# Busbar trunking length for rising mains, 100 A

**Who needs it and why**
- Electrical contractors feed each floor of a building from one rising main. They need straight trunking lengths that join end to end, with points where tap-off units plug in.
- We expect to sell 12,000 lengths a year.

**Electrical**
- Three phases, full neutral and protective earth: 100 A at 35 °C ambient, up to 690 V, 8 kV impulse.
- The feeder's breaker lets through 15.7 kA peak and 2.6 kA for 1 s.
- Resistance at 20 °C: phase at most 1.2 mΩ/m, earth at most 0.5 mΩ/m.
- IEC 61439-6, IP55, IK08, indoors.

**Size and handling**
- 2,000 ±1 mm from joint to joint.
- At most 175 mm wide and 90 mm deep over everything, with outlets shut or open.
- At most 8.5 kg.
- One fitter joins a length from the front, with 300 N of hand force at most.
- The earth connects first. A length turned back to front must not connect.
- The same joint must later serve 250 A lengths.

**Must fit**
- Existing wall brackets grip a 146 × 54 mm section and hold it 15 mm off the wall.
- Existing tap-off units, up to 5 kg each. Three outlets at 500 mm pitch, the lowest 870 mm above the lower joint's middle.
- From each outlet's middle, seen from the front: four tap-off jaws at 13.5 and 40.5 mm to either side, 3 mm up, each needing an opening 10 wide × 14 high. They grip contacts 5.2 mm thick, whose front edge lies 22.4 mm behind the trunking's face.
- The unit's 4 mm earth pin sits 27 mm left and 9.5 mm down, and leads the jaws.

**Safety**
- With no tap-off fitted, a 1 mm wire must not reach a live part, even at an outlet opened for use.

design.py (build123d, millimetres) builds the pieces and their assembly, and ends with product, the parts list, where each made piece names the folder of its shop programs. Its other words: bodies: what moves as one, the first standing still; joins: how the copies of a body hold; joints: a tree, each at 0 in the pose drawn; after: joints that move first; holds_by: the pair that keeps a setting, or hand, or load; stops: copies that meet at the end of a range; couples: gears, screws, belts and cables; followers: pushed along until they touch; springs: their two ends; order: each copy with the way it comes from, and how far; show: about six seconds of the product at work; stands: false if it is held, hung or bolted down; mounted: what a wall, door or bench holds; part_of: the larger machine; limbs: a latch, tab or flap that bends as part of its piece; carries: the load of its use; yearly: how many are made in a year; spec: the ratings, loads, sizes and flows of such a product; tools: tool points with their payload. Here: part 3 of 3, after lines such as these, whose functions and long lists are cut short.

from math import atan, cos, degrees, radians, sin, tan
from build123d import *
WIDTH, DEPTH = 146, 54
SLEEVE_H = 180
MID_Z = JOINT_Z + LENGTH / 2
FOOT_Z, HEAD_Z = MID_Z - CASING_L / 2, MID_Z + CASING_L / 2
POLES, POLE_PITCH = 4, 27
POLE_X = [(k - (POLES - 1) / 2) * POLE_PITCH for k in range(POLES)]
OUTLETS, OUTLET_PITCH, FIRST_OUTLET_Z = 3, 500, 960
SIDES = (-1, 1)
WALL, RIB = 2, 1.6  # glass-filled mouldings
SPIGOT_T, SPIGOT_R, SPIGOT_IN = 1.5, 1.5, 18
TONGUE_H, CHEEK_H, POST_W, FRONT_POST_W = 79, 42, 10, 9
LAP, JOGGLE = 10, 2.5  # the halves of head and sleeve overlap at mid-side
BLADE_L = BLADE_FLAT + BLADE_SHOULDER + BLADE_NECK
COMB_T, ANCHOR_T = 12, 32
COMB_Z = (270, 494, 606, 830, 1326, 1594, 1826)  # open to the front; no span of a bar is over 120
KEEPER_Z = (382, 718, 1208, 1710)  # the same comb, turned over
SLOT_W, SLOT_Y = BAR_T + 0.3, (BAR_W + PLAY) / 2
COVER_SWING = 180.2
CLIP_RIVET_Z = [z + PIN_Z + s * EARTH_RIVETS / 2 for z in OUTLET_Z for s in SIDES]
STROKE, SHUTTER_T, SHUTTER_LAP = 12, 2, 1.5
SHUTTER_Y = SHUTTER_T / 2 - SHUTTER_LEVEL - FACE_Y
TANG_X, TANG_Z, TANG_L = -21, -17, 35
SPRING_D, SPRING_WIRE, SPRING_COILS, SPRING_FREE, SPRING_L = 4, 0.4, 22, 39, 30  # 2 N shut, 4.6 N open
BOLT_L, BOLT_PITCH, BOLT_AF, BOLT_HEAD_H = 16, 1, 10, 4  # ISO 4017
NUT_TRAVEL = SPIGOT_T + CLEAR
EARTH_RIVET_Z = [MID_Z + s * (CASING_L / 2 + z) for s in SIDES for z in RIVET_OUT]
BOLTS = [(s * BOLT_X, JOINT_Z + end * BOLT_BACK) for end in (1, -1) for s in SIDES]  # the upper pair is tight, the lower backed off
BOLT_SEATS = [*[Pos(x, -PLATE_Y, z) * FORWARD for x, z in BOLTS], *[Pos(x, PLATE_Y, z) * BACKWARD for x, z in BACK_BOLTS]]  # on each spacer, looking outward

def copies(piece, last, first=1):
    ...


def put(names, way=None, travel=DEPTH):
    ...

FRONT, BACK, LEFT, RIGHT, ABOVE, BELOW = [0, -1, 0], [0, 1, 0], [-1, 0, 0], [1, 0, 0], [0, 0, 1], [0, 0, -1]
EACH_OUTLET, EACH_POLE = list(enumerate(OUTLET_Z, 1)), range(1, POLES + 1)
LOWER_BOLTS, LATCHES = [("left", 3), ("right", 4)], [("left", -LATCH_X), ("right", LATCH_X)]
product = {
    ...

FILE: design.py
    "springs": [{"copy": f"Shutter spring-{k}", "from": [f"shutter {k}", [TANG_X, SHUTTER_Y, z + TANG_Z]],
                 "to": ["trunking", [TANG_X + SPRING_L, SHUTTER_Y, z + TANG_Z]]} for k, z in EACH_OUTLET],
    "order": [
        put("Back casing-1"),
        put(["Head spigot back-1", "Foot spigot-1"], FRONT),
        put("PE strip-1", FRONT),
        put([*copies("Earth clip", OUTLETS), *copies("Earth washer", len(EARTH_RIVET_Z))], FRONT),
        put([*copies("Earth rivet", len(EARTH_RIVET_Z)), *copies("Clip rivet", len(CLIP_RIVET_Z))], BACK),
        put([*copies("Support comb", len(COMB_Z)), "Anchor comb-1", *copies("Outlet insulator", OUTLETS)], FRONT),
        put(copies("Anchor washer", 2), BACK),
        put(copies("Insulator screw", 4, 3), BACK),
        *[{"group": f"pole {k}", "steps": [put(f"Bar-{k}"), put([f"End blade-{k}", f"End blade-{POLES + k}"], RIGHT),
                                           put([f"Outlet contact-{n * POLES + k}" for n in range(OUTLETS)], FRONT),
                                           put([f"Anchor stop-{k}", f"Anchor stop-{POLES + k}"], RIGHT)]} for k in EACH_POLE],
        {"group": "bars", "steps": [put("End insulator-1"), *[put(f"@pole {k}", ABOVE, BLADE_L) for k in EACH_POLE], put("End insulator-2", ABOVE, BLADE_L)]},
        put("@bars", FRONT),
        put([*copies("Support comb", len(COMB_Z + KEEPER_Z), len(COMB_Z) + 1), *copies("Shutter base", OUTLETS)], FRONT),
        *[step for k, z in EACH_OUTLET for step in (
            {"group": f"sprung shutter {k}", "steps": [put(f"Shutter-{k}"), put(f"Shutter spring-{k}", RIGHT, WIDTH)]},
            put(f"@sprung shutter {k}", FRONT))],
        {"group": "front half", "steps": [put("Front casing-1"), put("Head spigot front-1", ABOVE), put("Foot spigot-2", BELOW)]},
        put("@front half", FRONT, 2 * DEPTH),
        # The length still lies on its back. The face plates shut the shutters in and line the windows up; only then is it turned over and seamed:
        # it lies clamped, and a carriage sinks its rolls into the foot's reliefs, runs along both hems and lifts out of the head's.
        *[step for k, z in EACH_OUTLET for step in (
            {"group": f"lid {k}", "steps": [put(f"Outlet cover-{k}"), put(f"Outlet gasket-{OUTLETS + k}", BACK)]},
            {"group": f"outlet front {k}", "steps": [put(f"Face plate-{k}"), put(f"Outlet gasket-{k}", BACK), put(f"@lid {k}", FRONT),
                                                     put(f"Hinge pin-{2 * k - 1}", LEFT), put(f"Hinge pin-{2 * k}", RIGHT)]},
            put(f"@outlet front {k}", FRONT))],
        put("Seal collar-1", BELOW, WIDTH),
        put("Seal collar-2", ABOVE, WIDTH),
        *[put(copies("Lap rivet", 2 * k, 2 * k - 1), way) for k, way in ((1, LEFT), (2, RIGHT))],  # squeezed in a gauge that sets the tongues' depth
        *[put(names, way) for k, way in ((1, LEFT), (2, RIGHT)) for names in (f"Earth leaf-{k}", copies("Leaf rivet", 2 * k, 2 * k - 1))],
        *[{"group": f"loaded half {half}", "steps": [put(f"Joint insulator-{half}"), *[
            put([f"{piece}-{n + k}" for n in (0, POLES) for k in poles], way) for piece in ("Jaw spring", "Joint jaw")]]}
          for half, poles, way in ((1, EACH_POLE[:POLES // 2], FRONT), (2, EACH_POLE[POLES // 2:], BACK))],
        {"group": "contacts", "steps": [
            put("@loaded half 1"), put("@loaded half 2", FRONT),
            put("Insulator screw-1", BACK), put("Insulator screw-2", FRONT),
            put(copies("Clamp nut", len(BOLTS)), FRONT), put(copies("Clamp nut", len(BOLT_SEATS), len(BOLTS) + 1), BACK)]},
        put("@contacts", BELOW, SLEEVE_H),
        {"group": "sleeve", "steps": [put("Sleeve front-1"), put("Sleeve back-1", BACK),
                                      *[{"put": [f"Lap sealer-{k}"], "path": [[-s * WALL, 0, 0], [0, 0, SLEEVE_H + LAP]]} for k, s in enumerate(SIDES, 1)]]},
        put("@sleeve", BELOW, SLEEVE_H),
        *[step for plate, k in (("Upper clamp plate", 1), ("Lower clamp plate", 3)) for step in (
            {"group": plate.lower(), "steps": [put(f"{plate}-1"), *[put(copies(piece, k + 1, k), way) for piece, way in (
                ("Washer", FRONT), ("Joint bolt", FRONT), ("Bolt retainer", BACK), ("Bolt seal", BACK), ("Bolt spacer", BACK))]]},
            put(f"@{plate.lower()}", FRONT))],
        *[step for n, k in enumerate(range(len(BOLTS) + 1, len(BOLT_SEATS) + 1), 1) for step in (
            {"group": f"back bolt {n}", "steps": [put(f"Back washer-{n}"), *[put(f"{piece}-{k}", way) for piece, way in (
                ("Washer", BACK), ("Joint bolt", BACK), ("Bolt retainer", FRONT), ("Bolt seal", FRONT), ("Bolt spacer", FRONT))]]},
            put(f"@back bolt {n}", BACK))],
        put("Rating label-1", RIGHT),
    ],
    "show": [
        {"move": {f"{side} bolt": 360 * (NUT_TRAVEL - SPIGOT_T) / BOLT_PITCH for side, k in LOWER_BOLTS}, "seconds": 1},
        {"move": {f"cover {k}": COVER_SWING for k, z in EACH_OUTLET}, "seconds": 1.5},
        {"move": {f"shutter {k}": STROKE for k, z in EACH_OUTLET}, "seconds": 1.2},
        {"move": {f"shutter {k}": 0 for k, z in EACH_OUTLET}, "seconds": 0.8},
        {"move": {f"cover {k}": 0 for k, z in EACH_OUTLET}, "seconds": 1.5},
    ],
    "carries": [{"on": ["Front casing-1"], "newtons": 150}],  # three tap-off units of 5 kg
    "stands": False,
    "mounted": ["Back casing-1", "Front casing-1"],  # in wall brackets that grip the casing and are sold apart
    "part_of": "busbar trunking rising main",
    "spec": {
        "volts": 690, "amps": 100, "hz": 50, "ka": 2.6, "bil_kv": 8, "watts_lost": 96, "cooling": "AN", "ip": 55,
        "grams": 7000,
        # Pushing a joint home drives each bar against its anchor; the 15.7 kA peak throws it sideways in each comb.
        "loads": [{"on": "Anchor comb-1", "newtons": 300, "way": BELOW, "at": [0, SLOT_Y, MID_Z + ANCHOR_T / 2]},
                  {"on": "Support comb-3", "newtons": 300, "way": LEFT, "at": [POLE_X[1] - SLOT_W / 2, 0, COMB_Z[2]]}],
        "size": [None, None, HEAD_Z + TONGUE_H],
        # The joint and the outlet are the family's own faces, common to its 100 to 250 A lengths.
        "mates": [["End blade-5", "trunking joint blade 25 x 4"], ["Joint jaw-1", "trunking joint jaw"], ["Head spigot front-1", "trunking joint spigot"],
                  ["Sleeve front-1", "trunking joint sleeve"], *[[plate, "tap-off outlet"] for plate in copies("Face plate", OUTLETS)]],
        # Both lower bolts free it, once the length above is off
        "swap": {"pull": ABOVE, "grip": "Front casing-1", "release": "left bolt", "live": False, "tools": True},
    },
}
